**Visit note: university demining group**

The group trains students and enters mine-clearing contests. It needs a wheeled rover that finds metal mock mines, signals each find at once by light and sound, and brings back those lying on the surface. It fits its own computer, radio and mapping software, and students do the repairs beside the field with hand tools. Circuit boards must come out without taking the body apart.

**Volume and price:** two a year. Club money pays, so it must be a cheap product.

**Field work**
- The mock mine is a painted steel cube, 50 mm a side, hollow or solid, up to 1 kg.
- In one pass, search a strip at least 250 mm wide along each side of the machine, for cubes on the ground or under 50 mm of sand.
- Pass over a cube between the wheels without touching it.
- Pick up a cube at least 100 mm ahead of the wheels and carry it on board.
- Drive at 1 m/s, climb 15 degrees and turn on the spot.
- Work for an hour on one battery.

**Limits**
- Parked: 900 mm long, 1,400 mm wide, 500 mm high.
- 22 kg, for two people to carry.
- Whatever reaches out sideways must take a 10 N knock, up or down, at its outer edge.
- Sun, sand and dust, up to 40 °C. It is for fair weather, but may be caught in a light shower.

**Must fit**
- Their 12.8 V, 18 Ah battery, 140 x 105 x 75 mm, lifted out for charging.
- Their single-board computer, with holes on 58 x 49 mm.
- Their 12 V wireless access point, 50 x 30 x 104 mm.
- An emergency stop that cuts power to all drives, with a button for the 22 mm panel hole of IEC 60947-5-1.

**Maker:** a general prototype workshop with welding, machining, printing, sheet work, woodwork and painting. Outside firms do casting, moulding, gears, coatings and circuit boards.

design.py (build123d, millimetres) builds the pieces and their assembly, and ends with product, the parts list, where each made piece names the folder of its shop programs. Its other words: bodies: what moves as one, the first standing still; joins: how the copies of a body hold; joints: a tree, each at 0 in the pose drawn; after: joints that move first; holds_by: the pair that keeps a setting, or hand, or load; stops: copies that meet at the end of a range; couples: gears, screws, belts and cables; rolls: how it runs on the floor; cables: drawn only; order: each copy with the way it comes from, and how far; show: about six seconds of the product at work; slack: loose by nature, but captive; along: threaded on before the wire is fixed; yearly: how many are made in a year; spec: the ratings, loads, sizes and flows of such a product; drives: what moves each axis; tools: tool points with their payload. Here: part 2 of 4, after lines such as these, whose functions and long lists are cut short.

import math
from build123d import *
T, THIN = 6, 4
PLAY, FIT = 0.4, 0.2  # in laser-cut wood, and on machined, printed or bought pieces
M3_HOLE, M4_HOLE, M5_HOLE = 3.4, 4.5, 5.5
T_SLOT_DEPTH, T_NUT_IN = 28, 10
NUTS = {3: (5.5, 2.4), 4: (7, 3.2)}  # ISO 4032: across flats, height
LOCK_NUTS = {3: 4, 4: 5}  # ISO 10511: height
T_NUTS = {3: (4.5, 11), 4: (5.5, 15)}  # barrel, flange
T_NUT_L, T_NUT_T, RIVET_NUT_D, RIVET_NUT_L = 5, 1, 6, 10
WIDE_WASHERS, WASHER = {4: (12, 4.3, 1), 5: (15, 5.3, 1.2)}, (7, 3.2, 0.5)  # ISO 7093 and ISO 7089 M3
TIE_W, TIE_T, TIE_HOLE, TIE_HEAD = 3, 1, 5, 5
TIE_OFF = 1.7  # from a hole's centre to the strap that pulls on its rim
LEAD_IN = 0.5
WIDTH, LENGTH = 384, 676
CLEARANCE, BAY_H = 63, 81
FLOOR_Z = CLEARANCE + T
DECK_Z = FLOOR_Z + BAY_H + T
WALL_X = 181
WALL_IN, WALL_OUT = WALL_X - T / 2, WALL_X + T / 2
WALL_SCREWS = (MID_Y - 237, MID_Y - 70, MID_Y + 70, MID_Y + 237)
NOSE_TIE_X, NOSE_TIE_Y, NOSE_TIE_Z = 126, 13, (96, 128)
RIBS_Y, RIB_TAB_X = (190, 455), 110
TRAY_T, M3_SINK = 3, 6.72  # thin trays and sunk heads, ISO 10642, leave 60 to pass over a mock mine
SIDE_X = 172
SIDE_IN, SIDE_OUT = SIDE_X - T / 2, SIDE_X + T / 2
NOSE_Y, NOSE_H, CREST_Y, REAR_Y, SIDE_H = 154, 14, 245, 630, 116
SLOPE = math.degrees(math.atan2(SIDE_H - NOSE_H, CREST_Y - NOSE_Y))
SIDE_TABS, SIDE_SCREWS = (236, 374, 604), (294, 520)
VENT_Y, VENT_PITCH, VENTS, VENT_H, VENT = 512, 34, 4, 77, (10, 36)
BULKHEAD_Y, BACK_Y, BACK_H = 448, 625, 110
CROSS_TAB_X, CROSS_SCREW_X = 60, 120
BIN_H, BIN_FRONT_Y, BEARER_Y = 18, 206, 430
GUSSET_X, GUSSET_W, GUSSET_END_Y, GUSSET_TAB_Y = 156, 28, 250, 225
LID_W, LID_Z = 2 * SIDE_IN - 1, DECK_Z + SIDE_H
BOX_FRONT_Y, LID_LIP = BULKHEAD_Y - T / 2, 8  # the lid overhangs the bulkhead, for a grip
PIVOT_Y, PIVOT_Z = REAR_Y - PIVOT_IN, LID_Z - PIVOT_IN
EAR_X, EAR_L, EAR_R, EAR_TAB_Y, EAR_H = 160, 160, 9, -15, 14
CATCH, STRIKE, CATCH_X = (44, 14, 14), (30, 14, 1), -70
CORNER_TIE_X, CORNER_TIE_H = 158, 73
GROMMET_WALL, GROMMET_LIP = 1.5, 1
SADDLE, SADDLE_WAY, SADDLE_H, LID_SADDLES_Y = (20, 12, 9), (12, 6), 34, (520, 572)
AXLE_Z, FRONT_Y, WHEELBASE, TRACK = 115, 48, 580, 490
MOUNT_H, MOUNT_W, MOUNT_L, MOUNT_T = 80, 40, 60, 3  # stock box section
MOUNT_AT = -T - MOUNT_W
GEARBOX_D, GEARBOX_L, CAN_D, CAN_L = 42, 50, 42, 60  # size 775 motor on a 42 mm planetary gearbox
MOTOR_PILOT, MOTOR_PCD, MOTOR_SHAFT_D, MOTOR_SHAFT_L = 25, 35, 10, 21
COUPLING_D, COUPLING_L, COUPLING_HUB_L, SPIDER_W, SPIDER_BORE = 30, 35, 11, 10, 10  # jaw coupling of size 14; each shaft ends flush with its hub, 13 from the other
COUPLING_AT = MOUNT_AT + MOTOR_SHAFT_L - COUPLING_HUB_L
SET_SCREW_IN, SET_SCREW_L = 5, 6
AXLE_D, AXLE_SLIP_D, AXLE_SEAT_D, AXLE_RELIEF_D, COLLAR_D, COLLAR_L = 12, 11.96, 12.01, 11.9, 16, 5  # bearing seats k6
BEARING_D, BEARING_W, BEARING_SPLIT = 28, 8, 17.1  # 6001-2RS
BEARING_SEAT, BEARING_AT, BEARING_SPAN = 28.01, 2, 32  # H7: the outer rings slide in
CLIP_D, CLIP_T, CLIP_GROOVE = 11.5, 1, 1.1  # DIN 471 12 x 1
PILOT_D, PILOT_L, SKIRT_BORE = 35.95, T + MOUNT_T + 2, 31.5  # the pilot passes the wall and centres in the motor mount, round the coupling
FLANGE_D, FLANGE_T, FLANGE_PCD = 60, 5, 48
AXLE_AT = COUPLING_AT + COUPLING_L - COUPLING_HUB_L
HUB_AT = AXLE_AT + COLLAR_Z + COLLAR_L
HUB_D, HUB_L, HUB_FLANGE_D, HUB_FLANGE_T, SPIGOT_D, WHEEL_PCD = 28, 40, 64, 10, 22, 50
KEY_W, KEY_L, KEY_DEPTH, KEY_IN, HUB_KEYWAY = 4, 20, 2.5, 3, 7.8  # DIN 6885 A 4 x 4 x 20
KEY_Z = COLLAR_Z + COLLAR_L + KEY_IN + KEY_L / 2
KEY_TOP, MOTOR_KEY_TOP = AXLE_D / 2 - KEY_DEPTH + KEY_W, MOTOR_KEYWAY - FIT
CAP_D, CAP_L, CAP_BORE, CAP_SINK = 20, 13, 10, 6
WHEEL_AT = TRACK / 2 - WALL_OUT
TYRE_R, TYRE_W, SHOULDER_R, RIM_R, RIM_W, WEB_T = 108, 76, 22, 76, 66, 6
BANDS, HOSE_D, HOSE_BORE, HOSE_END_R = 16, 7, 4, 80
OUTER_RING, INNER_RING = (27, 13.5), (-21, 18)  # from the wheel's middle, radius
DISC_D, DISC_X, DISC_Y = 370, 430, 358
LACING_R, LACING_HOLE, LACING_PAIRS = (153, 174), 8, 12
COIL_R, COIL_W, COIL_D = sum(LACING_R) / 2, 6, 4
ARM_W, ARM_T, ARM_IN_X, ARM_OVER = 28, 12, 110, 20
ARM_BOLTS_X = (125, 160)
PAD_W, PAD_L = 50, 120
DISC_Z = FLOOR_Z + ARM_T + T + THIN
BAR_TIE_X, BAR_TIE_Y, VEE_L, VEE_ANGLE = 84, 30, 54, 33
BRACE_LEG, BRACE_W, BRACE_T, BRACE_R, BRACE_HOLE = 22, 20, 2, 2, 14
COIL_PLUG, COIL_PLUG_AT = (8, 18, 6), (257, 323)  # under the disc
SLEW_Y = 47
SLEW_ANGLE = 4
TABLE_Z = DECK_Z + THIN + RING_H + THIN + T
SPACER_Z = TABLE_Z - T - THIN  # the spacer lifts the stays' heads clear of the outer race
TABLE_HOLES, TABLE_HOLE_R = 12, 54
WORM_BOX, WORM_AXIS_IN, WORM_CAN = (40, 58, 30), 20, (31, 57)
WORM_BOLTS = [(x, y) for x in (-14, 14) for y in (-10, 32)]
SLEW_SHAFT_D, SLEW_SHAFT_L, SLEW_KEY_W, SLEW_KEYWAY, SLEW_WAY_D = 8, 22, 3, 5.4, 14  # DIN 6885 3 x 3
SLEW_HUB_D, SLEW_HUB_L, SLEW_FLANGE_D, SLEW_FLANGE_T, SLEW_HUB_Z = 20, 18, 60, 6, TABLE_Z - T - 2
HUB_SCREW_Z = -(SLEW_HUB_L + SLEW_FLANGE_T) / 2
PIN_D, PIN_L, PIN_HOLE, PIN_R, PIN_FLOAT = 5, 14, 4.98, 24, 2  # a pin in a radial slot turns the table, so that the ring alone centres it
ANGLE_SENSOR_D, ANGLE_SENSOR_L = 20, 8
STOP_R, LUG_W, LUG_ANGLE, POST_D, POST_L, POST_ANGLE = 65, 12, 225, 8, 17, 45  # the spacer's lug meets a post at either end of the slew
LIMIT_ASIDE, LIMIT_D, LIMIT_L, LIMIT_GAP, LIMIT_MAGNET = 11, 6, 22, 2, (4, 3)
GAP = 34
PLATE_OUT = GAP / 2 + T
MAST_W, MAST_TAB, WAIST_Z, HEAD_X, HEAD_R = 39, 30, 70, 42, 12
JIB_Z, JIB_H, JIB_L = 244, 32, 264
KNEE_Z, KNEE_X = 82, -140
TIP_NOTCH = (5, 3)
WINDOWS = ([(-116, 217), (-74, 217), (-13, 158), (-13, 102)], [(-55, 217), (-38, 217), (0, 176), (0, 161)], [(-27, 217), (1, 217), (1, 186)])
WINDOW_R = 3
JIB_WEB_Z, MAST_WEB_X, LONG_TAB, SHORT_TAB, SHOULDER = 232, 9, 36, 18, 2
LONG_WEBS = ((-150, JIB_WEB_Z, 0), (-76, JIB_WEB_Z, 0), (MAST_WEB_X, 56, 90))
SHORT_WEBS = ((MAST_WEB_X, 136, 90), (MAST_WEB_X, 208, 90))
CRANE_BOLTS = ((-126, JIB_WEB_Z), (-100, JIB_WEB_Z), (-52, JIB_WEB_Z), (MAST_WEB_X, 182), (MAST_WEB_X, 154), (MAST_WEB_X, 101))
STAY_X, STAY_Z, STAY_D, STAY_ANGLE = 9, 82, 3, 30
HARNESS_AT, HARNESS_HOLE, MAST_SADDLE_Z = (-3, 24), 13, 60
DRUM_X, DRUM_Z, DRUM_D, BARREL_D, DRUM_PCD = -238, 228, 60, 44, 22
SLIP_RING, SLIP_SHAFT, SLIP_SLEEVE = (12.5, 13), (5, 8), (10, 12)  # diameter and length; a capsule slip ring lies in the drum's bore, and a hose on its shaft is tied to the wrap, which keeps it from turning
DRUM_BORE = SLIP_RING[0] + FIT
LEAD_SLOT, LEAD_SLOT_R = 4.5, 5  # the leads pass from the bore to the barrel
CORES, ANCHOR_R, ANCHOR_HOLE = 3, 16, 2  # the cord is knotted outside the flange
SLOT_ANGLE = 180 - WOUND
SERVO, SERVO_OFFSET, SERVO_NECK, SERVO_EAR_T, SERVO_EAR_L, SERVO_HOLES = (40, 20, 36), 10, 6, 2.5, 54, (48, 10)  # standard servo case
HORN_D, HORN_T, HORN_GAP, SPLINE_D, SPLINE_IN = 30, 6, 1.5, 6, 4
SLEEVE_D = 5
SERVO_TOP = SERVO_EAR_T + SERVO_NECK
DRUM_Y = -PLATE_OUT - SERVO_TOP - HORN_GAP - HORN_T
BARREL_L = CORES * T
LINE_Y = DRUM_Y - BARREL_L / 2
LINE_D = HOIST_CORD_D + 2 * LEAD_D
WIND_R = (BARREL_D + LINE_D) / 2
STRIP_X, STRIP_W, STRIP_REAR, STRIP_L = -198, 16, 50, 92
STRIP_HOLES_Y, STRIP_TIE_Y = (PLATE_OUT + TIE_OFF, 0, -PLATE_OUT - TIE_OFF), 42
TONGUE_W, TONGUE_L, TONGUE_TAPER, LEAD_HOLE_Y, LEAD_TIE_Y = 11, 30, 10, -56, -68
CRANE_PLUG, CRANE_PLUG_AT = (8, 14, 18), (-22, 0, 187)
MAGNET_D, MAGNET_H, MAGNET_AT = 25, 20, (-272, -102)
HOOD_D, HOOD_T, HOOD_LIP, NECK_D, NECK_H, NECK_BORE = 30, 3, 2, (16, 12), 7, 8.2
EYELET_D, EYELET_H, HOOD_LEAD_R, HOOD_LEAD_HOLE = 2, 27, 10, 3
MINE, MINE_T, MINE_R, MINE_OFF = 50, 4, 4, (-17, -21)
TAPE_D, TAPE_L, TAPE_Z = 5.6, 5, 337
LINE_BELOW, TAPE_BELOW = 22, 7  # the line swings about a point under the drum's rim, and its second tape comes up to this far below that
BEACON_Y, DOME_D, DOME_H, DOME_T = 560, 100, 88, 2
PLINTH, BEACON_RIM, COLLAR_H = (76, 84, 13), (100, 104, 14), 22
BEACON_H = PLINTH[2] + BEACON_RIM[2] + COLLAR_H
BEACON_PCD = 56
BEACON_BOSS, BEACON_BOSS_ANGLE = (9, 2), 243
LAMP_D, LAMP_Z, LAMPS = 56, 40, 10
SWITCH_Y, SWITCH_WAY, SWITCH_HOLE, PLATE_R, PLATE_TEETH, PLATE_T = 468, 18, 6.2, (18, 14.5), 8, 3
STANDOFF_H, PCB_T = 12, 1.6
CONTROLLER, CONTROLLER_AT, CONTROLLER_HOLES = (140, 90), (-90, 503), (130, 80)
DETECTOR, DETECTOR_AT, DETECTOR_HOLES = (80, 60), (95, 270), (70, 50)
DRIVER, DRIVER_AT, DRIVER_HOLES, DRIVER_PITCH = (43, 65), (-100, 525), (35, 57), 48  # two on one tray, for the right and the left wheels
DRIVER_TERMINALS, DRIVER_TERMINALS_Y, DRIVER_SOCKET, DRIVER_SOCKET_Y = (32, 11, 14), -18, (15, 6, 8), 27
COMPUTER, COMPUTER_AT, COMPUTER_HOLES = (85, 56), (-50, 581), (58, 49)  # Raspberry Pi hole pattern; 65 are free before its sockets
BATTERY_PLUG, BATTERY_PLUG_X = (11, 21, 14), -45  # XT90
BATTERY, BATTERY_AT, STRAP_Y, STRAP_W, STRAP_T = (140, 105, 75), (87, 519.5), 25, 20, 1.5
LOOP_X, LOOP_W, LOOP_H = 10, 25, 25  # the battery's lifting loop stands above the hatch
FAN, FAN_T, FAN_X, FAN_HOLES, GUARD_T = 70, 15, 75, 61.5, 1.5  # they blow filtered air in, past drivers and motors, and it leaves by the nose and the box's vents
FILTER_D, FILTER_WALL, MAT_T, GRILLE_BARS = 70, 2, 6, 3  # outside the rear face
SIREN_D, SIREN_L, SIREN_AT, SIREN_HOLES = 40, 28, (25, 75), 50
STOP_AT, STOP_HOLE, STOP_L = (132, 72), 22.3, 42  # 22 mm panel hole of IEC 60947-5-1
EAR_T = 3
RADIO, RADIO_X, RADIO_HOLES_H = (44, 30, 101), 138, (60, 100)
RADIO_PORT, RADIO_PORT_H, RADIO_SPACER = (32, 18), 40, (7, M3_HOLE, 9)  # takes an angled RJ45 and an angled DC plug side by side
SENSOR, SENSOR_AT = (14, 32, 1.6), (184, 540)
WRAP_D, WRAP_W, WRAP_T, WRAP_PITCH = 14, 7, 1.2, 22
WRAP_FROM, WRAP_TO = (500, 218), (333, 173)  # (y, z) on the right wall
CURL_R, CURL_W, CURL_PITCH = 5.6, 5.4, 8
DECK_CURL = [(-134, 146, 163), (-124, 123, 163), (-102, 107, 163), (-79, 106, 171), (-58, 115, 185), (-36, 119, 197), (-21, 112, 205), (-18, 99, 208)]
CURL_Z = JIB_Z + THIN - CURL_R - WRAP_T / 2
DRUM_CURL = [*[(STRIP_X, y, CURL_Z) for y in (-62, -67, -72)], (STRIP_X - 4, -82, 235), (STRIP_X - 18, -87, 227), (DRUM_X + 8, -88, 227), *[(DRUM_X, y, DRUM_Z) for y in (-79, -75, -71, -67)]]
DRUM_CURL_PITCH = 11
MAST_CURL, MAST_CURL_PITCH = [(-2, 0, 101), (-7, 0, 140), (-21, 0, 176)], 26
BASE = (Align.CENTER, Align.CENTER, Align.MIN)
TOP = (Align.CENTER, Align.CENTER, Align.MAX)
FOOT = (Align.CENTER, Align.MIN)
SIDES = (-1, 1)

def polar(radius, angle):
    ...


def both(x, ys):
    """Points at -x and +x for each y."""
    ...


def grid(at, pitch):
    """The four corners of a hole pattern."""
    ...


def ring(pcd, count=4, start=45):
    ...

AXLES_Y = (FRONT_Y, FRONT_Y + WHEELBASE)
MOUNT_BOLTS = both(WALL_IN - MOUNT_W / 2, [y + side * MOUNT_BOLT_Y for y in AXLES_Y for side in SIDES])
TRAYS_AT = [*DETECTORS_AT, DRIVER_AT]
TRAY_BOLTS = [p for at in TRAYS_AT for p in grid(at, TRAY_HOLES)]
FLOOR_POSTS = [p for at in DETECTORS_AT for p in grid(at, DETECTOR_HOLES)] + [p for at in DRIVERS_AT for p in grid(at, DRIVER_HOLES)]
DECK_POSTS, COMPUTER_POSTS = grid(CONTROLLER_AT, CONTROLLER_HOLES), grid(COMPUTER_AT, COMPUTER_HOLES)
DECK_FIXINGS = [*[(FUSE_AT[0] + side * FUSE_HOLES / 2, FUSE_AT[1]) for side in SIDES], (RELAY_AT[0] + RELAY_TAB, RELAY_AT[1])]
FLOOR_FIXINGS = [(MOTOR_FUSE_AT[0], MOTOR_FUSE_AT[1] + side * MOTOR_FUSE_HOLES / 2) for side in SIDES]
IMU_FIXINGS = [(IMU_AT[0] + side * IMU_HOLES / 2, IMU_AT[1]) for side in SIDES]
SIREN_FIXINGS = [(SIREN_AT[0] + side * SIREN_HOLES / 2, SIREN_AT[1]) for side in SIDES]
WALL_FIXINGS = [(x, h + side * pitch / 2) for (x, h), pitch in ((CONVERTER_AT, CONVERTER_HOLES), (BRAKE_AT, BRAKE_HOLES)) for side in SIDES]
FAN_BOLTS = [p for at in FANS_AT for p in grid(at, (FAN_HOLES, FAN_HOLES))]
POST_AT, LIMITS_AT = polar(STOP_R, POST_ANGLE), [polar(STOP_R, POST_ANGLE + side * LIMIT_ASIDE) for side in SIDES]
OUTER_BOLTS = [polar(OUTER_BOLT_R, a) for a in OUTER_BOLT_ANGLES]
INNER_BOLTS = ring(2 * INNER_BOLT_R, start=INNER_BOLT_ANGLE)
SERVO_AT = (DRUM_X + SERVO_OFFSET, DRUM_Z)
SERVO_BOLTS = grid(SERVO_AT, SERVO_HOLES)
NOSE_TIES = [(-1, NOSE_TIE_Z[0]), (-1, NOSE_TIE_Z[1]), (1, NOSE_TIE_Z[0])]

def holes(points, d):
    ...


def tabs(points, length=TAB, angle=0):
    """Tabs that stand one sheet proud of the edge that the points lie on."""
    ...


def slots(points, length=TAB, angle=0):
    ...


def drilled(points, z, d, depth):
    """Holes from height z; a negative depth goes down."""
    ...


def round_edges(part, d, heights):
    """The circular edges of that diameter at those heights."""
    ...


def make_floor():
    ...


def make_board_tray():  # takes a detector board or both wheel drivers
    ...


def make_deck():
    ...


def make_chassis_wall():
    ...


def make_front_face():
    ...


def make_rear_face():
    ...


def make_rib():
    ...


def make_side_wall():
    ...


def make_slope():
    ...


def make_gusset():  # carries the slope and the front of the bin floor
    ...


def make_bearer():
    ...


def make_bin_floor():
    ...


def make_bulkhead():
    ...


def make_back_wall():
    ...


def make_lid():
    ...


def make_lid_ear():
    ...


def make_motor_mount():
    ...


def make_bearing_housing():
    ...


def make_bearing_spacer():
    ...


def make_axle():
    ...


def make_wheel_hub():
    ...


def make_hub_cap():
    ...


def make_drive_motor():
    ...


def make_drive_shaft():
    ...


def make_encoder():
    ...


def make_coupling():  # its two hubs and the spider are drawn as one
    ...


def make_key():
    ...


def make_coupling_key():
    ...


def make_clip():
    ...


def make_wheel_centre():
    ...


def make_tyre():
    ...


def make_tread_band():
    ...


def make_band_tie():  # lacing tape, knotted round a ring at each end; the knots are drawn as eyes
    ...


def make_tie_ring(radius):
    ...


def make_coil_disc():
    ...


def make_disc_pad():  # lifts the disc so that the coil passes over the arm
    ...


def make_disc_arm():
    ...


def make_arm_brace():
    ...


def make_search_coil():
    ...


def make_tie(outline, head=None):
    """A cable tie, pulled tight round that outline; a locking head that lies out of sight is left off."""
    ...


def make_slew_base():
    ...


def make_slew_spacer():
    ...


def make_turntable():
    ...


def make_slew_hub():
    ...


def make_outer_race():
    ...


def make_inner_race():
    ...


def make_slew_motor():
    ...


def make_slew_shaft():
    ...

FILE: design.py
# Crane
def crane_side():
    half, under = MAST_W / 2, JIB_Z - JIB_H
    with BuildSketch() as side:
        Polygon((-half, 0), (half, 0), (half + 3, WAIST_Z), (HEAD_X, JIB_Z), (-JIB_L, JIB_Z), (-JIB_L, under), (KNEE_X, under), (-half, KNEE_Z), align=None)
        fillet(side.vertices().sort_by(Axis.X)[-1], HEAD_R)
        fillet([v for v in side.vertices() if v.X < 0 and v.Y > 0], WINDOW_R)
        tabs([(0, 0)], MAST_TAB)
        with Locations((-JIB_L, DRUM_Z)):
            Rectangle(2 * TIP_NOTCH[0], TIP_NOTCH[1], mode=Mode.SUBTRACT)
        for corners in WINDOWS:
            window = Polygon(*corners, align=None, mode=Mode.PRIVATE)
            add(window.face().fillet_2d(WINDOW_R, window.vertices()), mode=Mode.SUBTRACT)
        for webs, length in ((LONG_WEBS, LONG_TAB), (SHORT_WEBS, SHORT_TAB)):
            for x, z, angle in webs:
                slots([(x, z)], length, angle)
        holes([*CRANE_BOLTS, *SERVO_BOLTS], M3_HOLE)
        holes(both(STAY_X, [STAY_Z]), M4_HOLE)
    return side.sketch


def make_front_crane_plate():
    with BuildPart() as plate:
        with BuildSketch():
            add(crane_side())
            with Locations(SERVO_AT):
                Rectangle(SERVO[0] + PLAY, SERVO[1] + PLAY, mode=Mode.SUBTRACT)
        extrude(amount=T)
    return plate.part


def make_rear_crane_plate():
    with BuildPart() as plate:
        with BuildSketch():
            add(crane_side())
            holes([HARNESS_AT], HARNESS_HOLE)
        extrude(amount=T)
    return plate.part


def make_web(tab):
    with BuildPart() as web:
        with BuildSketch():
            Rectangle(tab + 2 * SHOULDER, GAP)
            tabs([(0, side * GAP / 2) for side in SIDES], tab)
        extrude(amount=T)
    return web.part


def make_long_web():
    return make_web(LONG_TAB)


def make_short_web():
    return make_web(SHORT_TAB)


def make_servo_sleeve():
    with BuildPart() as sleeve:
        Cylinder(SLEEVE_D / 2, GAP, align=BASE)
        drilled([(0, 0)], 0, M3_HOLE, GAP)
    return sleeve.part


def make_stay():  # a flat cable tie, drawn round
    foot, spread = polar(TABLE_HOLE_R, STAY_ANGLE)
    half = [(foot, spread, -T), (foot, spread, THIN), (STAY_X, spread, STAY_Z)]
    with BuildPart() as stay:
        with BuildLine() as way:
            FilletPolyline(*half, *[(x, -y, z) for x, y, z in reversed(half)], radius=STAY_D * 0.7)
        with BuildSketch(Plane(half[0])):
            Circle(STAY_D / 2)
        sweep(path=way.wire())
        with Locations(*[(foot, side * spread, -T) for side in SIDES]):
            Box(TIE_HEAD, TIE_HEAD, TIE_HEAD, align=TOP)  # locking heads
    return stay.part


def strip():
    with BuildSketch() as outline:
        with Locations((0, STRIP_REAR - STRIP_L)):
            Rectangle(STRIP_W, STRIP_L, align=FOOT)
        holes([(0, y) for y in STRIP_HOLES_Y], TIE_HOLE)
    return outline.sketch


def make_jib_strip():
    with BuildPart() as jib_strip:
        with BuildSketch():
            add(strip())
        extrude(amount=THIN)
    return jib_strip.part


def make_outrigger():  # its tongue holds the leads and their wrap beside the drum
    root = STRIP_REAR - STRIP_L
    edge = [(STRIP_W / 2, root), (TONGUE_W / 2, root - TONGUE_TAPER), (TONGUE_W / 2, root - TONGUE_L)]
    with BuildPart() as outrigger:
        with BuildSketch():
            add(strip())
            Polygon(*[(-x, y) for x, y in edge], *reversed(edge), align=None)
            holes([(0, LEAD_HOLE_Y)], TIE_HOLE)
        extrude(amount=THIN)
    return outrigger.part


def make_inner_flange():  # the horn lies in its bore
    with BuildPart() as flange:
        with BuildSketch():
            Circle(DRUM_D / 2)
            holes([(0, 0)], HORN_D + PLAY)
        extrude(amount=T)
    return flange.part


def make_drum_flange():
    with BuildPart() as flange:
        with BuildSketch():
            Circle(DRUM_D / 2)
            holes([(0, 0)], DRUM_BORE)
            holes(ring(DRUM_PCD), M3_HOLE)
            holes([(0, ANCHOR_R)], ANCHOR_HOLE)
        extrude(amount=T)
    return flange.part


def make_drum_core():
    with BuildPart() as core:
        with BuildSketch():
            Circle(BARREL_D / 2)
            Rectangle(LEAD_SLOT, BARREL_D, align=FOOT, mode=Mode.SUBTRACT)
            holes([(0, 0)], DRUM_BORE)
            holes(ring(DRUM_PCD), M3_HOLE)
        extrude(amount=T)
        fillet(core.edges().filter_by(Axis.Z).group_by(Axis.Y)[-1], LEAD_SLOT_R)
    return core.part


def make_winch_servo():
    """Its origin is on the output axis, in the face of the ears that bears on the plate."""
    with BuildPart() as servo:
        with Locations((SERVO_OFFSET, 0, SERVO_TOP)):
            Box(*SERVO, align=TOP)
        fillet(servo.edges().filter_by(Axis.Z), 1.5)
        with Locations((SERVO_OFFSET, 0, 0)):
            Box(SERVO_EAR_L, SERVO[1] - 2, SERVO_EAR_T, align=BASE)
        drilled(grid((SERVO_OFFSET, 0), SERVO_HOLES), 0, M3_HOLE, SERVO_EAR_T)
        drilled([(0, 0)], SERVO_TOP, SPLINE_D + 0.06, -14)
    return servo.part


def make_winch_spline():
    with BuildPart() as spline:
        Cylinder(SPLINE_D / 2, SPLINE_IN + HORN_GAP + 13.9, align=TOP)
        drilled([(0, 0)], 0, 3, -6)
    return spline.part


def make_winch_horn():
    with BuildPart() as horn:
        Cylinder(HORN_D / 2, HORN_T, align=TOP)
        drilled([(0, 0)], -HORN_T, SPLINE_D, SPLINE_IN)
        drilled([(0, 0)], 0, M3_HOLE, -HORN_T)
        drilled(ring(DRUM_PCD), 0, 3, -HORN_T)
    return horn.part


def make_slip_ring():  # its origin is in the drum's outer face
    with BuildPart() as capsule:
        Cylinder(SLIP_RING[0] / 2, SLIP_RING[1], align=TOP)
        chamfer(round_edges(capsule, SLIP_RING[0], (0, -SLIP_RING[1])), LEAD_IN)
        drilled([(0, 0)], 0, SLIP_SHAFT[0] + 0.06, -SLIP_SHAFT[1])
    return capsule.part


def make_slip_ring_shaft():
    with BuildPart() as shaft:
        Cylinder(SLIP_SHAFT[0] / 2, 2 * SLIP_SHAFT[1] - 0.2)
    return shaft.part


def make_magnet():
    with BuildPart() as magnet:
        Cylinder(MAGNET_D / 2, MAGNET_H, align=BASE)
        drilled([(0, 0)], 0, MAGNET_D - 4, 0.5)  # potting between the poles
        Cylinder(5, 0.5, align=BASE)
        drilled([(0, 0)], MAGNET_H, 4, -10)
    return magnet.part


def make_magnet_hood():
    top = MAGNET_H + HOOD_T
    with BuildPart() as hood:
        with BuildSketch(Plane.XZ):
            Polygon((MAGNET_D / 2 + FIT, HOOD_LIP), (HOOD_D / 2, HOOD_LIP), (HOOD_D / 2, top - 2), (HOOD_D / 2 - 2, top), (NECK_D[0] / 2, top), (NECK_D[1] / 2, top + NECK_H),
                    (NECK_BORE / 2, top + NECK_H), (NECK_BORE / 2, top), (M4_HOLE / 2, top), (M4_HOLE / 2, MAGNET_H), (MAGNET_D / 2 + FIT, MAGNET_H), align=None)
        revolve(axis=Axis.Z)
        with Locations((0, 0, EYELET_H)):
            Cylinder(EYELET_D / 2, HOOD_D, rotation=(90, 0, 0), mode=Mode.SUBTRACT)  # for the cord's knot
        drilled(both(HOOD_LEAD_R, [0]), MAGNET_H, HOOD_LEAD_HOLE, HOOD_T)
    return hood.part


def make_mock_mine():
    with BuildPart() as mine:
        with BuildSketch():
            RectangleRounded(MINE, MINE, MINE_R)
            Rectangle(MINE - 2 * MINE_T, MINE - 2 * MINE_T, mode=Mode.SUBTRACT)
        extrude(amount=MINE)
    return mine.part


# Spiral wraps
def make_wall_wrap():
    radius = (WRAP_D - WRAP_T) / 2
    with BuildPart() as wrap:
        with BuildLine() as way:
            Helix(WRAP_PITCH, math.dist(WRAP_FROM, WRAP_TO), radius)
        with BuildSketch(Plane.XZ):
            with Locations((radius, 0)):
                Rectangle(WRAP_T, WRAP_W)
        sweep(path=way.wire(), is_frenet=True)
    return wrap.part


def make_curl(points, aside, pitch=CURL_PITCH):
    """A spiral wrap round a harness that runs through the points, and never along aside."""
    core = Edge.make_spline([Vector(p) for p in points])
    steps = 8 * round(core.length / pitch)
    turns = []
    for k in range(steps + 1):
        along = core % (k / steps)
        across = along.cross(Vector(aside)).normalized()
        c, s = polar(CURL_R, 45 * k)
        turns.append(core @ (k / steps) + across * c + along.cross(across) * s)
    with BuildPart() as curl:
        with BuildLine():
            way = Spline(*turns)
        with BuildSketch(Plane(way @ 0, x_dir=way @ 0 - core @ 0, z_dir=way % 0)):
            Rectangle(WRAP_T, CURL_W)
        sweep(path=way, binormal=core)
    return curl.part


# Beacon and switches
def make_beacon_base():
    with BuildPart() as base:
        with BuildSketch():
            RectangleRounded(*PLINTH[:2], 12)
        extrude(amount=PLINTH[2])
        with BuildSketch(Plane.XY.offset(PLINTH[2])):
            RectangleRounded(*BEACON_RIM[:2], 24)
        extrude(amount=BEACON_RIM[2])
        chamfer(base.edges().group_by(Axis.Z)[-1], 3)
        with Locations((0, 0, BEACON_H)):
            Cylinder(DOME_D / 2 - 0.5, COLLAR_H + 4, align=TOP)
        with Locations((DOME_D / 2 - 4, -DOME_D / 4, BEACON_H - COLLAR_H - 4)):
            Box(12, 18, 16, align=BASE)  # catch of the dome
        with Locations(Rot(Z=BEACON_BOSS_ANGLE) * Plane.YZ.location * Pos(0, BEACON_H - COLLAR_H / 2)):
            Cylinder(BEACON_BOSS[0] / 2, DOME_D / 2 + BEACON_BOSS[1], align=BASE)  # head of the dome's screw
        drilled(ring(BEACON_PCD, 3, 90), 0, 4, 10)
    return base.part


def make_beacon_dome():
    with BuildPart() as dome:
        with BuildSketch(Plane.XZ):
            for inset, mode in ((0.5, Mode.ADD), (0.5 + DOME_T, Mode.SUBTRACT)):
                radius, straight = DOME_D / 2 - inset, DOME_H - DOME_D / 2
                with BuildLine():
                    Polyline((0, straight + radius), (0, 0), (radius, 0), (radius, straight))
                    CenterArc((0, straight), radius, 0, 90)
                make_face(mode=mode)
        revolve(axis=Axis.Z)
    return dome.part


def make_beacon_lamp():
    with BuildPart() as lamp:
        with BuildSketch(Plane.YZ):
            with Locations((0, LAMP_Z)):
                Circle(LAMP_D / 2 + 4)
                Circle(LAMP_D / 2 - 4, mode=Mode.SUBTRACT)
            Rectangle(14, LAMP_Z - LAMP_D / 2, align=FOOT)
        extrude(amount=1.5, both=True)
        with Locations(Plane.YZ * Pos(0, LAMP_Z)):
            with PolarLocations(LAMP_D / 2, LAMPS):
                Cylinder(2.5, 12)
        Cylinder(DOME_D / 3, 4, align=BASE)
    return lamp.part


def make_main_switch():
    with BuildPart() as switch:
        with Locations((0, 0, -PLATE_T)):
            Box(13, 8, 10, align=TOP)
            Box(10, 0.8, 15.1, align=TOP)
            Cylinder(6 / 2, 8, align=BASE)
        Cylinder(1.5, 14, align=BASE)
    return switch.part


def make_stop_button():
    with BuildPart() as button:
        Cylinder(15, 5, align=BASE)
        Cylinder(9, 16, align=BASE)
        with Locations((0, 0, 16)):
            Cylinder(20, 10, align=BASE)
        fillet(button.edges().group_by(Axis.Z)[-1], 6)
        Cylinder(11, 16, align=TOP)
        Box(16, 13, STOP_L, align=TOP)
    return button.part


# Boards and electric units
def board(size, pattern):
    with BuildPart() as pcb:
        with BuildSketch():
            Rectangle(*size)
            holes(grid((0, 0), pattern), 3.2)
        extrude(amount=PCB_T)
    return pcb.part


def make_controller_board():
    return board(CONTROLLER, CONTROLLER_HOLES)


def make_detector_board():
    return board(DETECTOR, DETECTOR_HOLES)


def make_wheel_driver():
    with BuildPart() as driver:
        add(board(DRIVER, DRIVER_HOLES))
        with Locations((0, 0, PCB_T)):
            for size, y in ((DRIVER_TERMINALS, DRIVER_TERMINALS_Y), (DRIVER_SOCKET, DRIVER_SOCKET_Y)):
                with Locations((0, y)):
                    Box(*size, align=BASE)
            with Locations(*both(9, [15])):
                Cylinder(5, 16, align=BASE)  # capacitors
            with GridLocations(9, 9, 4, 2):
                Box(5, 6, 1.5, align=BASE)  # transistors of the two bridges
    return driver.part


def make_computer():
    with BuildPart() as computer:
        with BuildSketch():
            with Locations((10, 0)):
                RectangleRounded(*COMPUTER, 3)
            holes(grid((0, 0), COMPUTER_HOLES), 2.7)
        extrude(amount=PCB_T)
        with Locations((0, 0, PCB_T)):
            with Locations((44, 0)):
                with GridLocations(0, 18, 1, 3):
                    Box(20, 15, 15, align=BASE)  # USB and network sockets
            with Locations((0, COMPUTER_HOLES[1] / 2)):
                Box(50, 5, 8.5, align=BASE)  # 40-way header
            Box(15, 15, 8, align=BASE)
    return computer.part


def make_box(size, radius=2):
    with BuildPart() as box:
        with BuildSketch():
            RectangleRounded(*size[:2], radius)
        extrude(amount=size[2])
    return box.part


def make_eared(size, ears):
    """A potted unit with an ear for a screw at each of those points."""
    with BuildPart() as unit:
        add(make_box(size))
        with BuildSketch():
            for ear in ears:
                SlotCenterPoint((ear[0] / 2, ear[1] / 2), ear, 10)
            holes(ears, M3_HOLE)
        extrude(amount=EAR_T)
    return unit.part


def make_siren():
    with BuildPart() as siren:
        Cylinder(SIREN_D / 2, SIREN_L, align=BASE)
        with BuildSketch():
            SlotCenterToCenter(SIREN_HOLES, 10)
            holes(both(SIREN_HOLES / 2, [0]), M3_HOLE)
        extrude(amount=EAR_T)
        drilled([(0, 0)], 0, SIREN_D - 12, 8)
    return siren.part


def make_fan():
    with BuildPart() as fan:
        with BuildSketch():
            RectangleRounded(FAN, FAN, 4)
            holes([(0, 0)], FAN - 3)
            holes(grid((0, 0), (FAN_HOLES, FAN_HOLES)), M3_HOLE)
            Circle(FAN / 4 - 2)
            with PolarLocations(FAN / 3, 7):
                Rectangle(24, 3, rotation=20)
        extrude(amount=FAN_T)
    return fan.part


def make_fan_guard():
    with BuildPart() as guard:
        with BuildSketch():
            for radius in range(FAN // 2, 0, -5):
                Circle(radius)
                Circle(radius - GUARD_T, mode=Mode.SUBTRACT)
            with PolarLocations(0, 2, 45, 180):
                Rectangle(FAN_HOLES * math.sqrt(2), GUARD_T)
            with GridLocations(FAN_HOLES, FAN_HOLES, 2, 2):
                Circle(3.5)
                Circle(M3_HOLE / 2, mode=Mode.SUBTRACT)
        extrude(amount=GUARD_T)
    return guard.part


def make_filter_frame():
    with BuildPart() as frame:
        with BuildSketch():
            RectangleRounded(FILTER_D + 3 * FILTER_WALL, FILTER_D + 3 * FILTER_WALL, T)
            holes(grid((0, 0), (FAN_HOLES, FAN_HOLES)), M3_HOLE)
        extrude(amount=FILTER_WALL)
        Cylinder(FILTER_D / 2 + FILTER_WALL, MAT_T, align=BASE)
        Hole(FILTER_D / 2)
    return frame.part


def make_filter_grille():  # it snaps onto the frame and comes off by hand; its barbs are left off
    with BuildPart() as grille:
        with BuildSketch():
            Circle(FILTER_D / 2 + FILTER_WALL)
            holes([(0, 0)], FILTER_D - FILTER_WALL)
            with PolarLocations(0, GRILLE_BARS, 0, 180):
                Rectangle(FILTER_D, FILTER_WALL)
        extrude(amount=FILTER_WALL)
    return grille.part


def make_radio():
    width, depth, height = RADIO
    with BuildPart() as radio:
        with BuildSketch(Plane.XZ):
            Trapezoid(width + 6, height, 87, align=FOOT)
        extrude(amount=depth)
        fillet(radio.edges().filter_by(lambda e: e.center().Z > 1), 6)
        with Locations((0, -depth / 3, height)):
            Cylinder(3.5, 3, align=BASE)  # aerial socket
        with BuildSketch(Plane.XZ):
            with Locations(*[(0, h - BIN_H - T) for h in RADIO_HOLES_H]):
                Circle(3 / 2)
        extrude(amount=8, mode=Mode.SUBTRACT)
    return radio.part


def make_wheel_sensor():
    with BuildPart() as sensor:
        Box(*SENSOR, align=BASE)
        with Locations((0, 0, SENSOR[2])):
            with Locations((0, -SENSOR[1] / 2 + 7)):
                Box(10, 10, 6, align=BASE)  # emitter and receiver
            Box(6, 6, 4, align=BASE)
            with Locations((0, SENSOR[1] / 2 - 3)):
                Box(8, 3, 7, align=BASE)
    return sensor.part


def make_battery():
    with BuildPart() as battery:
        add(make_box(BATTERY, 8))
        with Locations((BATTERY_PLUG_X, 0, BATTERY[2])):
            Box(*BATTERY_PLUG, align=BASE)
        with BuildSketch(Plane.YZ.offset(LOOP_X)) as loop:
            Rectangle(BATTERY[1], BATTERY[2] + LOOP_H, align=FOOT)
            fillet(loop.vertices().group_by(Axis.Y)[-1], LOOP_H - T)
            offset(amount=-STRAP_T, mode=Mode.SUBTRACT)
        extrude(amount=LOOP_W / 2, both=True)  # lifting loop
    return battery.part


def make_strap():
    with BuildPart() as strap:
        with BuildSketch():
            Rectangle(BATTERY[0], BATTERY[2] + T, align=FOOT)
            offset(amount=STRAP_T)
            Rectangle(BATTERY[0], BATTERY[2] + T, align=FOOT, mode=Mode.SUBTRACT)
        extrude(amount=STRAP_W / 2, both=True)
    return strap.part


# Standard parts
def make_tube(outer, bore, length):
    with BuildPart() as tube:
        Cylinder(outer / 2, length, align=BASE)
        if bore:
            Hole(bore / 2)
    return tube.part


def make_pin():
    with BuildPart() as pin:
        Cylinder(PIN_D / 2, PIN_L, align=BASE)
        chamfer(round_edges(pin, PIN_D, (0, PIN_L)), LEAD_IN)
    return pin.part


def make_t_nut(d):  # its prongs are left off
    barrel, flange = T_NUTS[d]
    with BuildPart() as nut:
        Cylinder(barrel / 2, T_NUT_L, align=TOP)
        Cylinder(flange / 2, T_NUT_T, align=BASE)
        Hole(d / 2)
    return nut.part


def make_grommet(hole):  # those in the deck have a membrane that closes round the leads, which is left off
    with BuildPart() as grommet:
        Cylinder(hole / 2, T, align=BASE)
        for z, align in ((0, TOP), (T, BASE)):
            with Locations((0, 0, z)):
                Cylinder(hole / 2 + GROMMET_LIP, GROMMET_LIP, align=align)
        Hole(hole / 2 - GROMMET_WALL)
    return grommet.part


def make_saddle():  # the cables run along its y
    with BuildPart() as saddle:
        Box(*SADDLE, align=BASE)
        with Locations((0, 0, SADDLE[2] / 2)):
            Box(SADDLE_WAY[0], SADDLE[1], SADDLE_WAY[1], mode=Mode.SUBTRACT)
    return saddle.part

def make_screw(name):
    """ISO 7380 button head, ISO 4762 cap, ISO 7045 pan head, ISO 10642 countersunk or ISO 4026 set screw, by its catalogue name."""
    standard, size = name.split(" M")
    d, length = map(float, size.split("x"))
    head, height, key = {"ISO7380": (1.9 * d, 0.55 * d, 0.62 * d), "ISO4762": (1.5 * d + 1, d, 0.8 * d), "ISO7045": (1.9 * d, 0.8 * d, 0.5 * d),
                         "ISO10642": (2.24 * d, 0, 2 * d / 3), "ISO4026": (d, 0, d / 2)}[standard]
    with BuildPart() as screw:
        Cylinder(d / 2, length, align=TOP)
        if height:
            Cylinder(head / 2, height, align=BASE)
            fillet(screw.edges().group_by(Axis.Z)[-1], height * (0.1 if standard == "ISO4762" else 0.7))
        elif head > d:
            Cone(d / 2, head / 2, (head - d) / 2, align=TOP)
        with BuildSketch(Plane.XY.offset(height)):
            RegularPolygon(key / 2, 6, major_radius=False)
        extrude(amount=-0.4 * d, mode=Mode.SUBTRACT)
    return screw.part


def make_nut(d, height=None, flats=None):
    with BuildPart() as nut:
        with BuildSketch():
            RegularPolygon((flats or NUTS[d][0]) / 2, 6, major_radius=False)
            holes([(0, 0)], d)
        extrude(amount=height or NUTS[d][1])
    return nut.part


# Places
UP, DOWN, FRONT, BACK = (0, 0, 1), (0, 0, -1), (0, -1, 0), (0, 1, 0)
FLIP = Rot(X=180)


def lengthwise(x, z, y=0):
    """Stands a panel along the rover, with its middle plane at x."""
    return Pos(x - T / 2, y, z) * Plane.YZ.location


def crosswise(y, z):
    """Stands a panel across the rover, with its middle plane at y."""
    return Pos(0, y + T / 2, z) * Plane.XZ.location


def facing(side, x, y, z):
    """A frame whose z points out of that side, with its y upward."""
    return Plane((side * x, y, z), x_dir=(0, side, 0), z_dir=(side, 0, 0)).location


def spots(place, points, z=0, turn=Rot()):
    return [place * Pos(x, y, z) * turn for x, y in points]


HERE = Pos(0, 0, 0)
WHEELS = [("front right", -1, AXLES_Y[0]), ("rear right", -1, AXLES_Y[1]), ("front left", 1, AXLES_Y[0]), ("rear left", 1, AXLES_Y[1])]
DRIVES = [facing(side, WALL_OUT, y, AXLE_Z) for _, side, y in WHEELS]
SHAFTS = [drive * Rot(Z=180) for drive in DRIVES]  # keys down, over the holes in the floor
KEYWAYS = [shaft * Plane((0, AXLE_D / 2 - KEY_DEPTH, AXLE_AT), x_dir=UP, z_dir=BACK).location for shaft in SHAFTS]
RIMS = [drive * Pos(0, 0, WHEEL_AT) for drive in DRIVES]
SPOKES = [rim * Rot(Z=k * 360 / BANDS) * Rot(X=90) for rim in RIMS for k in range(BANDS)]
BEARINGS = [drive * Pos(0, 0, BEARING_AT + z) for drive in DRIVES for z in (0, BEARING_SPAN - BEARING_W)]
DISCS = [Pos(side * DISC_X, DISC_Y, DISC_Z) * Rot(Z=90 + side * 90) for side in SIDES]
BRACES = [Pos(side * WALL_OUT, DISC_Y, FLOOR_Z + ARM_T) * Rot(Z=90 - side * 90) for side in SIDES]
SLEW = Pos(0, SLEW_Y, 0)
CRANE = Pos(0, SLEW_Y, TABLE_Z) * Rot(Z=SLEW_ANGLE)
SLEW_HUB = CRANE * Pos(0, 0, SLEW_HUB_Z - TABLE_Z)
JIB_FACE = CRANE * Pos(0, -PLATE_OUT, 0) * Plane.XZ.location
DRUM = CRANE * Pos(DRUM_X, DRUM_Y, DRUM_Z) * Plane.XZ.location
DRUM_DISCS = [DRUM * Pos(0, 0, k * T) * Rot(Z=SLOT_ANGLE - 90) for k in range(CORES + 1)]
DRUM_FACE = DRUM * Pos(0, 0, BARREL_L + T)
MAGNET = Pos(*MAGNET_AT, MINE)
LINE_TOP, TAPE_AT = (CRANE * Pos(DRUM_X - WIND_R, LINE_Y, DRUM_Z - LINE_BELOW)).position, Vector(*MAGNET_AT, TAPE_Z)
UPPER_LINE = TAPE_AT - LINE_TOP
TAPES = [Plane(point, z_dir=UPPER_LINE).location for point in (LINE_TOP, TAPE_AT)]
BEACON = Pos(0, BEACON_Y, LID_Z + T)
BACK_INSIDE = Pos(0, BACK_Y - T / 2, DECK_Z) * Plane.XZ.location
BULKHEAD_FACE = Pos(0, BOX_FRONT_Y, DECK_Z) * Plane.XZ.location
REAR_OUTSIDE = Plane((0, LENGTH, FLOOR_Z), x_dir=(-1, 0, 0), z_dir=BACK).location
WRAP_X = -SIDE_OUT - WRAP_D / 2
WRAP = Plane((WRAP_X, *WRAP_FROM), x_dir=(1, 0, 0), z_dir=(0, WRAP_TO[0] - WRAP_FROM[0], WRAP_TO[1] - WRAP_FROM[1])).location
SADDLES = [BULKHEAD_FACE * Pos(0, SADDLE_H, -T) * FLIP, CRANE * Plane((MAST_WEB_X - T / 2, 0, MAST_SADDLE_Z), x_dir=BACK, z_dir=(-1, 0, 0)).location,
           *spots(HERE, [(0, y) for y in LID_SADDLES_Y], LID_Z, FLIP)]
TRAY_Z, CATCH_Y = CLEARANCE - TRAY_T, BULKHEAD_Y + (T + CATCH[1]) / 2
RADIO_Y, RADIO_FIXINGS = BOX_FRONT_Y - RADIO_SPACER[2], [(RADIO_X, h) for h in RADIO_HOLES_H]
LIMIT_Z, ANGLE_SENSOR_Z = SPACER_Z - LIMIT_GAP - LIMIT_L, DECK_Z - T - WORM_BOX[2] - ANGLE_SENSOR_L
FLOOR_BOARD_Z, DECK_BOARD_Z = CLEARANCE + STANDOFF_H, DECK_Z + STANDOFF_H


def web_places(webs):
    return [JIB_FACE * Pos(x, z, -PLATE_OUT) * Rot(Z=angle) * Rot(X=90) * Pos(0, 0, -T / 2) for x, z, angle in webs]


def on_washers(d, places):
    """The heads of screws that bear on wood or plastic through a wide washer."""
    return [place * Pos(0, 0, WIDE_WASHERS[d][2]) for place in places]


# Cable ties: what each is pulled tight round, and where its head lies
NOSE_TIE = [(NOSE_TIE_X + TIE_OFF, 0), (WIDTH / 2, 0), (WIDTH / 2, T), (WALL_OUT, NOSE_TIE_Y - TIE_OFF), (WALL_IN, NOSE_TIE_Y - TIE_OFF), (NOSE_TIE_X + TIE_OFF, T)]
VENT_END = VENT_Y + (VENTS - 1) * VENT_PITCH + VENT[0] / 2
CORNER_TIE = [(SIDE_OUT, REAR_Y), (SIDE_IN, REAR_Y), (CORNER_TIE_X + TIE_OFF, BACK_Y + T / 2), (CORNER_TIE_X + TIE_OFF, BACK_Y - T / 2), (SIDE_IN, VENT_END), (SIDE_OUT, VENT_END)]
COIL_TIE = [(COIL_R + side * x, z) for side in SIDES for x, z in ((7, 0), (7, -THIN), (COIL_W / 2, -THIN - COIL_D))[::side]]
UNDER_ARM = -THIN - T - ARM_T
BAR_TIE = [(side * y, z) for side in SIDES for y, z in ((BAR_TIE_Y - TIE_OFF, 0), (BAR_TIE_Y - TIE_OFF, -THIN), (PAD_W / 2, -THIN - T), (ARM_W / 2, UNDER_ARM))[::side]]
VEE_TIE = [(3.6, 0), (3.6, UNDER_ARM), (ARM_W + 1, UNDER_ARM), (VEE_L - TIE_OFF, -THIN - T), (VEE_L - TIE_OFF, 0)]
JIB_TIE = [(side * PLATE_OUT, z) for side in SIDES for z in (JIB_Z + 2 * THIN, JIB_Z - JIB_H)[::side]]
NOSE_HEAD, CORNER_HEAD, JIB_HEAD = ((WIDTH + TIE_HEAD) / 2, T / 3), (SIDE_OUT + TIE_HEAD / 2, REAR_Y - 2), (GAP / 4, JIB_Z + 2 * THIN + TIE_HEAD / 2)
STRIP_TIE = [(side * STRIP_W / 2, z) for side in SIDES for z in (JIB_Z + 2 * THIN, JIB_Z)[::side]]
LEAD_TIE = [(-TONGUE_W / 2, JIB_Z + 2 * THIN), *[(x, CURL_Z + z) for k in range(7) for x, z in [polar(CURL_R + WRAP_T, 180 + 30 * k)]], (TONGUE_W / 2, JIB_Z + 2 * THIN)]
SLEEVE_TIE = [*[polar(CURL_R + WRAP_T / 2, a) for a in range(0, 270, 20)], *[polar(SLIP_SLEEVE[0] / 2, a) for a in (295, 310, 325)]]
STRIP_HEAD = (0, JIB_HEAD[1])
UPRIGHT = Rot(X=90)
COIL_TIES = [disc * Rot(Z=(2 * k + first) * 360 / LACING_PAIRS) * UPRIGHT for disc, first in zip(DISCS, (1, 0)) for k in range(LACING_PAIRS // 2)]

# Screws: catalogue name, places of the heads and, where a nut goes on, the grip. All that have no lock nut take threadlocker, but for those in plastic
SCREWS = {
    "T-slot screw": ("ISO7380 M4x25", spots(HERE, both(WALL_X, WALL_SCREWS), CLEARANCE, FLIP) + spots(HERE, both(WALL_X, WALL_SCREWS), DECK_Z)
                     + spots(HERE, both(SIDE_X, SIDE_SCREWS), DECK_Z - T, FLIP) + spots(HERE, both(CROSS_SCREW_X, (BULKHEAD_Y, BACK_Y)), DECK_Z - T, Rot(Z=90) * FLIP), T + T_NUT_IN),
    "Mount screw": ("ISO7380 M4x16", on_washers(4, spots(HERE, MOUNT_BOLTS, CLEARANCE, FLIP)), None),
    "Motor screw": ("ISO7380 M4x10", [p for drive in DRIVES for p in spots(drive, ring(MOTOR_PCD, start=0), MOUNT_AT + MOUNT_T)], None),
    "Flange screw": ("ISO7380 M4x20", [p for drive in DRIVES for p in spots(drive, ring(FLANGE_PCD), FLANGE_T)], None),
    "Set screw": (f"ISO4026 M4x{SET_SCREW_L}", [shaft * Pos(0, top + SET_SCREW_L, COUPLING_AT + z) * Rot(X=-90) for shaft in SHAFTS
                                                for top, z in ((MOTOR_KEY_TOP, SET_SCREW_IN), (KEY_TOP, COUPLING_L - SET_SCREW_IN))], None),
    "Wheel screw": ("ISO7380 M5x16", on_washers(5, [p for rim in RIMS for p in spots(rim, ring(WHEEL_PCD), WEB_T / 2)]), None),
    "Axle screw": ("ISO4762 M5x20", [drive * Pos(0, 0, HUB_AT + HUB_L + CAP_L - CAP_SINK) for drive in DRIVES], None),
    "Arm screw": ("ISO7380 M4x20", on_washers(4, spots(HERE, [(side * x, DISC_Y) for side in SIDES for x in ARM_BOLTS_X], CLEARANCE, FLIP)), None),
    "Brace foot screw": ("ISO7380 M4x20", [brace * Pos(BRACE_HOLE, 0, BRACE_T) for brace in BRACES], BRACE_T + ARM_T),
    "Brace wall screw": ("ISO7380 M4x10", [brace * Pos(BRACE_T, 0, BRACE_HOLE) * Rot(Y=90) for brace in BRACES], None),
    "Tray screw": ("ISO10642 M3x8", spots(HERE, TRAY_BOLTS, TRAY_Z, FLIP), None),
    "Tray standoff screw": ("ISO10642 M3x8", spots(HERE, FLOOR_POSTS, TRAY_Z, FLIP), None),
    "Inertial unit screw": ("ISO10642 M3x10", spots(HERE, IMU_FIXINGS, TRAY_Z, FLIP), TRAY_T + EAR_T),
    "Standoff screw": ("ISO7045 M3x10", spots(HERE, DECK_POSTS, DECK_Z - T, FLIP), None),
    "Board screw": ("ISO7045 M3x6", spots(HERE, FLOOR_POSTS, FLOOR_BOARD_Z + PCB_T) + spots(HERE, DECK_POSTS, DECK_BOARD_Z + PCB_T), None),
    "Computer standoff screw": ("ISO7045 M2.5x10", spots(HERE, COMPUTER_POSTS, DECK_Z - T, FLIP), None),
    "Computer screw": ("ISO7045 M2.5x6", spots(HERE, COMPUTER_POSTS, DECK_BOARD_Z + PCB_T), None),
    "Unit screw": ("ISO7045 M3x10", spots(HERE, DECK_FIXINGS, DECK_Z + EAR_T) + spots(HERE, FLOOR_FIXINGS, FLOOR_Z + EAR_T), None),
    "Siren screw": ("ISO7045 M3x14", spots(BACK_INSIDE, SIREN_FIXINGS, -T, FLIP), T + EAR_T),
    "Wall unit screw": ("ISO7045 M3x14", spots(BACK_INSIDE, WALL_FIXINGS, -T, FLIP), T + EAR_T),
    "Fan screw": ("ISO7045 M3x30", spots(REAR_OUTSIDE, FAN_BOLTS, FILTER_WALL), FILTER_WALL + T + FAN_T + GUARD_T),
    "Radio screw": ("ISO7045 M3x20", spots(BULKHEAD_FACE, RADIO_FIXINGS, -T, FLIP), None),
    "Slew motor screw": ("ISO7380 M4x14", on_washers(4, spots(SLEW, WORM_BOLTS, DECK_Z)), None),
    "Race screw": ("ISO7380 M4x20", on_washers(4, spots(SLEW, OUTER_BOLTS, DECK_Z - T, FLIP)), None),
    "Post screw": ("ISO7380 M5x25", on_washers(5, spots(SLEW, [POST_AT], DECK_Z - T, FLIP)), None),
    "Turntable screw": ("ISO7380 M4x20", on_washers(4, spots(CRANE, INNER_BOLTS)), None),
    "Slew hub screw": (f"ISO4026 M4x{SET_SCREW_L}", [SLEW_HUB * Pos(-SLEW_SHAFT_D / 2 + 0.02 - SET_SCREW_L, 0, HUB_SCREW_Z) * Rot(Y=-90)], None),
    "Crane screw": ("ISO4762 M3x50", spots(JIB_FACE, CRANE_BOLTS), 2 * PLATE_OUT),
    "Servo screw": ("ISO4762 M3x55", spots(JIB_FACE, SERVO_BOLTS, SERVO_EAR_T), SERVO_EAR_T + 2 * PLATE_OUT),
    "Horn screw": ("ISO7045 M3x6", [DRUM], None),
    "Drum screw": ("ISO7045 M3x30", spots(DRUM, ring(DRUM_PCD), BARREL_L + T + WASHER[2]), None),
    "Magnet screw": ("ISO7380 M4x10", [MAGNET * Pos(0, 0, MAGNET_H + HOOD_T)], None),
    "Beacon screw": ("ISO7380 M4x14", spots(BEACON, ring(BEACON_PCD, 3, 90), -T, FLIP), None),
    "Pivot screw": ("ISO7380 M4x20", [facing(side, SIDE_OUT, PIVOT_Y, PIVOT_Z) for side in SIDES], T),
}
LOCKED = ("Brace foot screw", "Siren screw", "Wall unit screw", "Fan screw", "Servo screw", "Pivot screw")
BRIGHT = ("T-slot screw", "Tray screw", "Inertial unit screw", "Tray standoff screw", "Crane screw", "Servo screw")
WASHED = ("Mount screw", "Wheel screw", "Arm screw", "Slew motor screw", "Race screw", "Post screw", "Turntable screw")


def at(places, piece):
    return [place * piece for place in places]


def screws(name):
    return at(SCREWS[name][1], make_screw(SCREWS[name][0]))


def thread_of(name):
    return int(SCREWS[name][0].split(" M")[1].split("x")[0])


def under(name, piece, depth=0):
    """The piece on each of those screws, that far under the head and pointing to the tip."""
    return at([place * Pos(0, 0, -depth) * FLIP for place in SCREWS[name][1]], piece)


def washers(name):
    return under(name, make_tube(*WIDE_WASHERS[thread_of(name)]))


def nuts(name):
    d = thread_of(name)
    return under(name, make_nut(d, LOCK_NUTS[d] if name in LOCKED else None), SCREWS[name][2])


if __name__ == "__main__":
    rivet_nut = make_tube(RIVET_NUT_D, 4, RIVET_NUT_L)  # drawn without the fold that its setting makes
    assembly = Compound(children=[
        Pos(0, 0, CLEARANCE) * make_floor(),  # Floor-1
        *at(spots(HERE, TRAYS_AT, TRAY_Z), make_board_tray()),  # Board tray
        Pos(0, 0, DECK_Z - T) * make_deck(),  # Deck-1
        *at([lengthwise(side * WALL_X, FLOOR_Z) for side in SIDES], make_chassis_wall()),  # Chassis wall
        crosswise(T / 2, FLOOR_Z) * make_front_face(),  # Front face-1
        crosswise(LENGTH - T / 2, FLOOR_Z) * make_rear_face(),  # Rear face-1
        *at([crosswise(y, FLOOR_Z) for y in RIBS_Y], make_rib()),  # Rib
        *at([lengthwise(side * SIDE_X, DECK_Z) for side in SIDES], make_side_wall()),  # Side wall
        Pos(0, NOSE_Y, DECK_Z + NOSE_H) * Rot(X=SLOPE) * Pos(0, 0, -T) * make_slope(),  # Slope-1
        *at([lengthwise(side * GUSSET_X, DECK_Z) for side in SIDES], make_gusset()),  # Gusset
        crosswise(BEARER_Y, DECK_Z) * make_bearer(),  # Bearer-1
        Pos(0, BIN_FRONT_Y, DECK_Z + BIN_H) * make_bin_floor(),  # Bin floor-1
        crosswise(BULKHEAD_Y, DECK_Z) * make_bulkhead(),  # Bulkhead-1
        crosswise(BACK_Y, DECK_Z) * make_back_wall(),  # Back wall-1
        Pos(0, 0, LID_Z) * make_lid(),  # Lid-1
        *at([lengthwise(side * EAR_X, PIVOT_Z, PIVOT_Y) for side in SIDES], make_lid_ear()),  # Lid ear
        *at([Pos(0, 0, z) * Rot(Y=90 - side * 90) for side, z in NOSE_TIES], make_tie(NOSE_TIE, NOSE_HEAD)),  # Nose tie
        *at([Pos(0, 0, DECK_Z + CORNER_TIE_H) * Rot(Y=90 - side * 90) for side in SIDES], make_tie(CORNER_TIE, CORNER_HEAD)),  # Corner tie
        *at([drive * Pos(0, 0, MOUNT_AT) for drive in DRIVES], make_motor_mount()),  # Motor mount
        *at([drive * Pos(0, 0, MOUNT_AT) for drive in DRIVES], make_drive_motor()),  # Drive motor
        *at([shaft * Pos(0, 0, MOUNT_AT) for shaft in SHAFTS], make_drive_shaft()),  # Drive shaft
        *at([drive * Pos(0, 0, MOUNT_AT - GEARBOX_L - CAN_L) for drive in DRIVES[1::2]], make_encoder()),  # Encoder
        *at([shaft * Pos(0, 0, COUPLING_AT) for shaft in SHAFTS], make_coupling()),  # Coupling
        *at([drive * Pos(0, 0, -PILOT_L) for drive in DRIVES], make_bearing_housing()),  # Bearing housing
        *at(BEARINGS, make_tube(BEARING_D, BEARING_SPLIT + 0.1, BEARING_W)),  # Bearing outer ring
        *at(BEARINGS, make_tube(BEARING_SPLIT, AXLE_D, BEARING_W)),  # Bearing inner ring
        *at([drive * Pos(0, 0, BEARING_AT + BEARING_W) for drive in DRIVES], make_bearing_spacer()),  # Bearing spacer
        *at([shaft * Pos(0, 0, AXLE_AT) for shaft in SHAFTS], make_axle()),  # Axle
        *at([shaft * Pos(0, 0, BEARING_AT - CLIP_T) for shaft in SHAFTS], make_clip()),  # Axle clip
        *at([keyway * Pos(KEY_Z, 0, 0) for keyway in KEYWAYS], make_key()),  # Key
        *at(KEYWAYS, make_coupling_key()),  # Coupling key
        *at([shaft * Pos(0, 0, HUB_AT) * Rot(Z=90) for shaft in SHAFTS], make_wheel_hub()),  # Wheel hub
        *at([drive * Pos(0, 0, HUB_AT + HUB_L) for drive in DRIVES], make_hub_cap()),  # Hub cap
        *at(RIMS, make_wheel_centre()),  # Wheel centre
        *at(RIMS, make_tyre()),  # Tyre
        *at(SPOKES, make_tread_band()),  # Tread band
        *at(SPOKES, make_band_tie()),  # Band tie
        *at([rim * Pos(0, 0, OUTER_RING[0]) for rim in RIMS], make_tie_ring(OUTER_RING[1])),  # Outer tie ring
        *at([rim * Pos(0, 0, INNER_RING[0]) for rim in RIMS], make_tie_ring(INNER_RING[1])),  # Inner tie ring
        *at([disc * Pos(0, 0, UNDER_ARM) for disc in DISCS], make_disc_arm()),  # Disc arm
        *at(BRACES, make_arm_brace()),  # Arm brace
        *at([disc * Pos(0, 0, -THIN - T) for disc in DISCS], make_disc_pad()),  # Disc pad
        *at([disc * Pos(0, 0, -THIN) for disc in DISCS], make_coil_disc()),  # Coil disc
        *at([disc * Pos(0, 0, -THIN - COIL_D / 2) for disc in DISCS], make_search_coil()),  # Search coil
        *at(spots(HERE, both(COIL_PLUG_AT[0], COIL_PLUG_AT[1:]), DISC_Z - THIN, FLIP), make_box(COIL_PLUG, 1)),  # Coil plug
        *at(COIL_TIES, make_tie(COIL_TIE)),  # Coil tie
        *at([disc * Pos(BAR_TIE_X, 0, 0) * Rot(Z=90) * UPRIGHT for disc in DISCS], make_tie(BAR_TIE)),  # Bar tie
        *at([disc * Rot(Z=side * VEE_ANGLE) * UPRIGHT for disc in DISCS for side in SIDES], make_tie(VEE_TIE)),  # Vee tie
        SLEW * Pos(0, 0, DECK_Z) * make_slew_base(),  # Slew base-1
        SLEW * Pos(0, 0, DECK_Z + THIN) * make_outer_race(),  # Outer race-1
        CRANE * Pos(0, 0, -T - THIN) * make_inner_race(),  # Inner race-1
        CRANE * Pos(0, 0, -T - THIN) * make_slew_spacer(),  # Slew spacer-1
        SLEW * Pos(0, 0, DECK_Z - T) * make_slew_motor(),  # Slew motor-1
        CRANE * Pos(0, 0, DECK_Z - T - TABLE_Z) * make_slew_shaft(),  # Slew shaft-1
        SLEW * Pos(0, 0, ANGLE_SENSOR_Z) * make_tube(ANGLE_SENSOR_D, 0, ANGLE_SENSOR_L),  # Slew angle sensor-1
        SLEW_HUB * make_slew_hub(),  # Slew hub-1
        SLEW_HUB * Pos(PIN_R, 0, -SLEW_FLANGE_T) * make_pin(),  # Drive pin-1
        SLEW * Pos(*POST_AT, DECK_Z + THIN) * make_tube(POST_D, 5, POST_L),  # Stop post-1
        *at(spots(SLEW, LIMITS_AT, LIMIT_Z), make_tube(LIMIT_D, 0, LIMIT_L)),  # Limit sensor
        CRANE * Pos(*polar(STOP_R, LUG_ANGLE), -T - THIN) * make_tube(LIMIT_MAGNET[0], 0, LIMIT_MAGNET[1]),  # Limit magnet-1
        CRANE * Pos(0, 0, -T) * make_turntable(),  # Turntable-1
        JIB_FACE * Pos(0, 0, -T) * make_front_crane_plate(),  # Front crane plate-1
        JIB_FACE * Pos(0, 0, -2 * PLATE_OUT) * make_rear_crane_plate(),  # Rear crane plate-1
        *at(web_places(LONG_WEBS), make_long_web()),  # Long web
        *at(web_places(SHORT_WEBS), make_short_web()),  # Short web
        *at([CRANE, CRANE * Rot(Z=180)], make_stay()),  # Stay
        JIB_FACE * Pos(DRUM_X, DRUM_Z) * make_winch_servo(),  # Winch servo-1
        *at(spots(JIB_FACE, SERVO_BOLTS, -T - GAP), make_servo_sleeve()),  # Servo sleeve
        DRUM * Pos(0, 0, SPLINE_IN - HORN_T) * make_winch_spline(),  # Winch spline-1
        DRUM * make_winch_horn(),  # Winch horn-1
        DRUM * Pos(0, 0, -T) * make_inner_flange(),  # Inner flange-1
        *at(DRUM_DISCS[:CORES], make_drum_core()),  # Drum core
        DRUM_DISCS[CORES] * make_drum_flange(),  # Drum flange-1
        DRUM_FACE * make_slip_ring(),  # Slip ring-1
        DRUM_FACE * make_slip_ring_shaft(),  # Slip ring shaft-1
        DRUM_FACE * Pos(0, 0, 1) * make_tube(SLIP_SLEEVE[0], SLIP_SHAFT[0], SLIP_SLEEVE[1]),  # Slip ring sleeve-1
        DRUM_FACE * Pos(0, 0, SLIP_SHAFT[1]) * make_tie(SLEEVE_TIE),  # Sleeve tie-1
        CRANE * Pos(STRIP_X, 0, JIB_Z) * make_jib_strip(),  # Jib strip-1
        CRANE * Pos(STRIP_X, 0, JIB_Z + THIN) * make_outrigger(),  # Outrigger-1
        CRANE * Pos(STRIP_X, 0, 0) * Rot(Z=90) * UPRIGHT * make_tie(JIB_TIE, JIB_HEAD),  # Jib tie-1
        CRANE * Pos(STRIP_X, STRIP_TIE_Y, 0) * UPRIGHT * make_tie(STRIP_TIE, STRIP_HEAD),  # Strip tie-1
        CRANE * Pos(STRIP_X, LEAD_TIE_Y, 0) * UPRIGHT * make_tie(LEAD_TIE, STRIP_HEAD),  # Wrap tie-1
        CRANE * make_curl(DRUM_CURL, UP, DRUM_CURL_PITCH),  # Drum wrap-1
        CRANE * make_curl(MAST_CURL, BACK, MAST_CURL_PITCH),  # Mast wrap-1
        CRANE * Pos(CRANE_PLUG_AT) * make_box(CRANE_PLUG, 1),  # Crane plug-1
        HERE * make_curl(DECK_CURL, UP),  # Deck wrap-1
        WRAP * make_wall_wrap(),  # Wall wrap-1
        *at([tape * Pos(0, 0, -TAPE_L / 2) for tape in TAPES], make_tube(TAPE_D, LINE_D + FIT, TAPE_L)),  # Line tape
        MAGNET * make_magnet(),  # Magnet-1
        MAGNET * make_magnet_hood(),  # Magnet hood-1
        MAGNET * Pos(*MINE_OFF, -MINE) * make_mock_mine(),  # Mock mine-1
        Pos(CATCH_X, CATCH_Y, LID_Z - STRIKE[2] - CATCH[2]) * make_box(CATCH),  # Lid catch-1
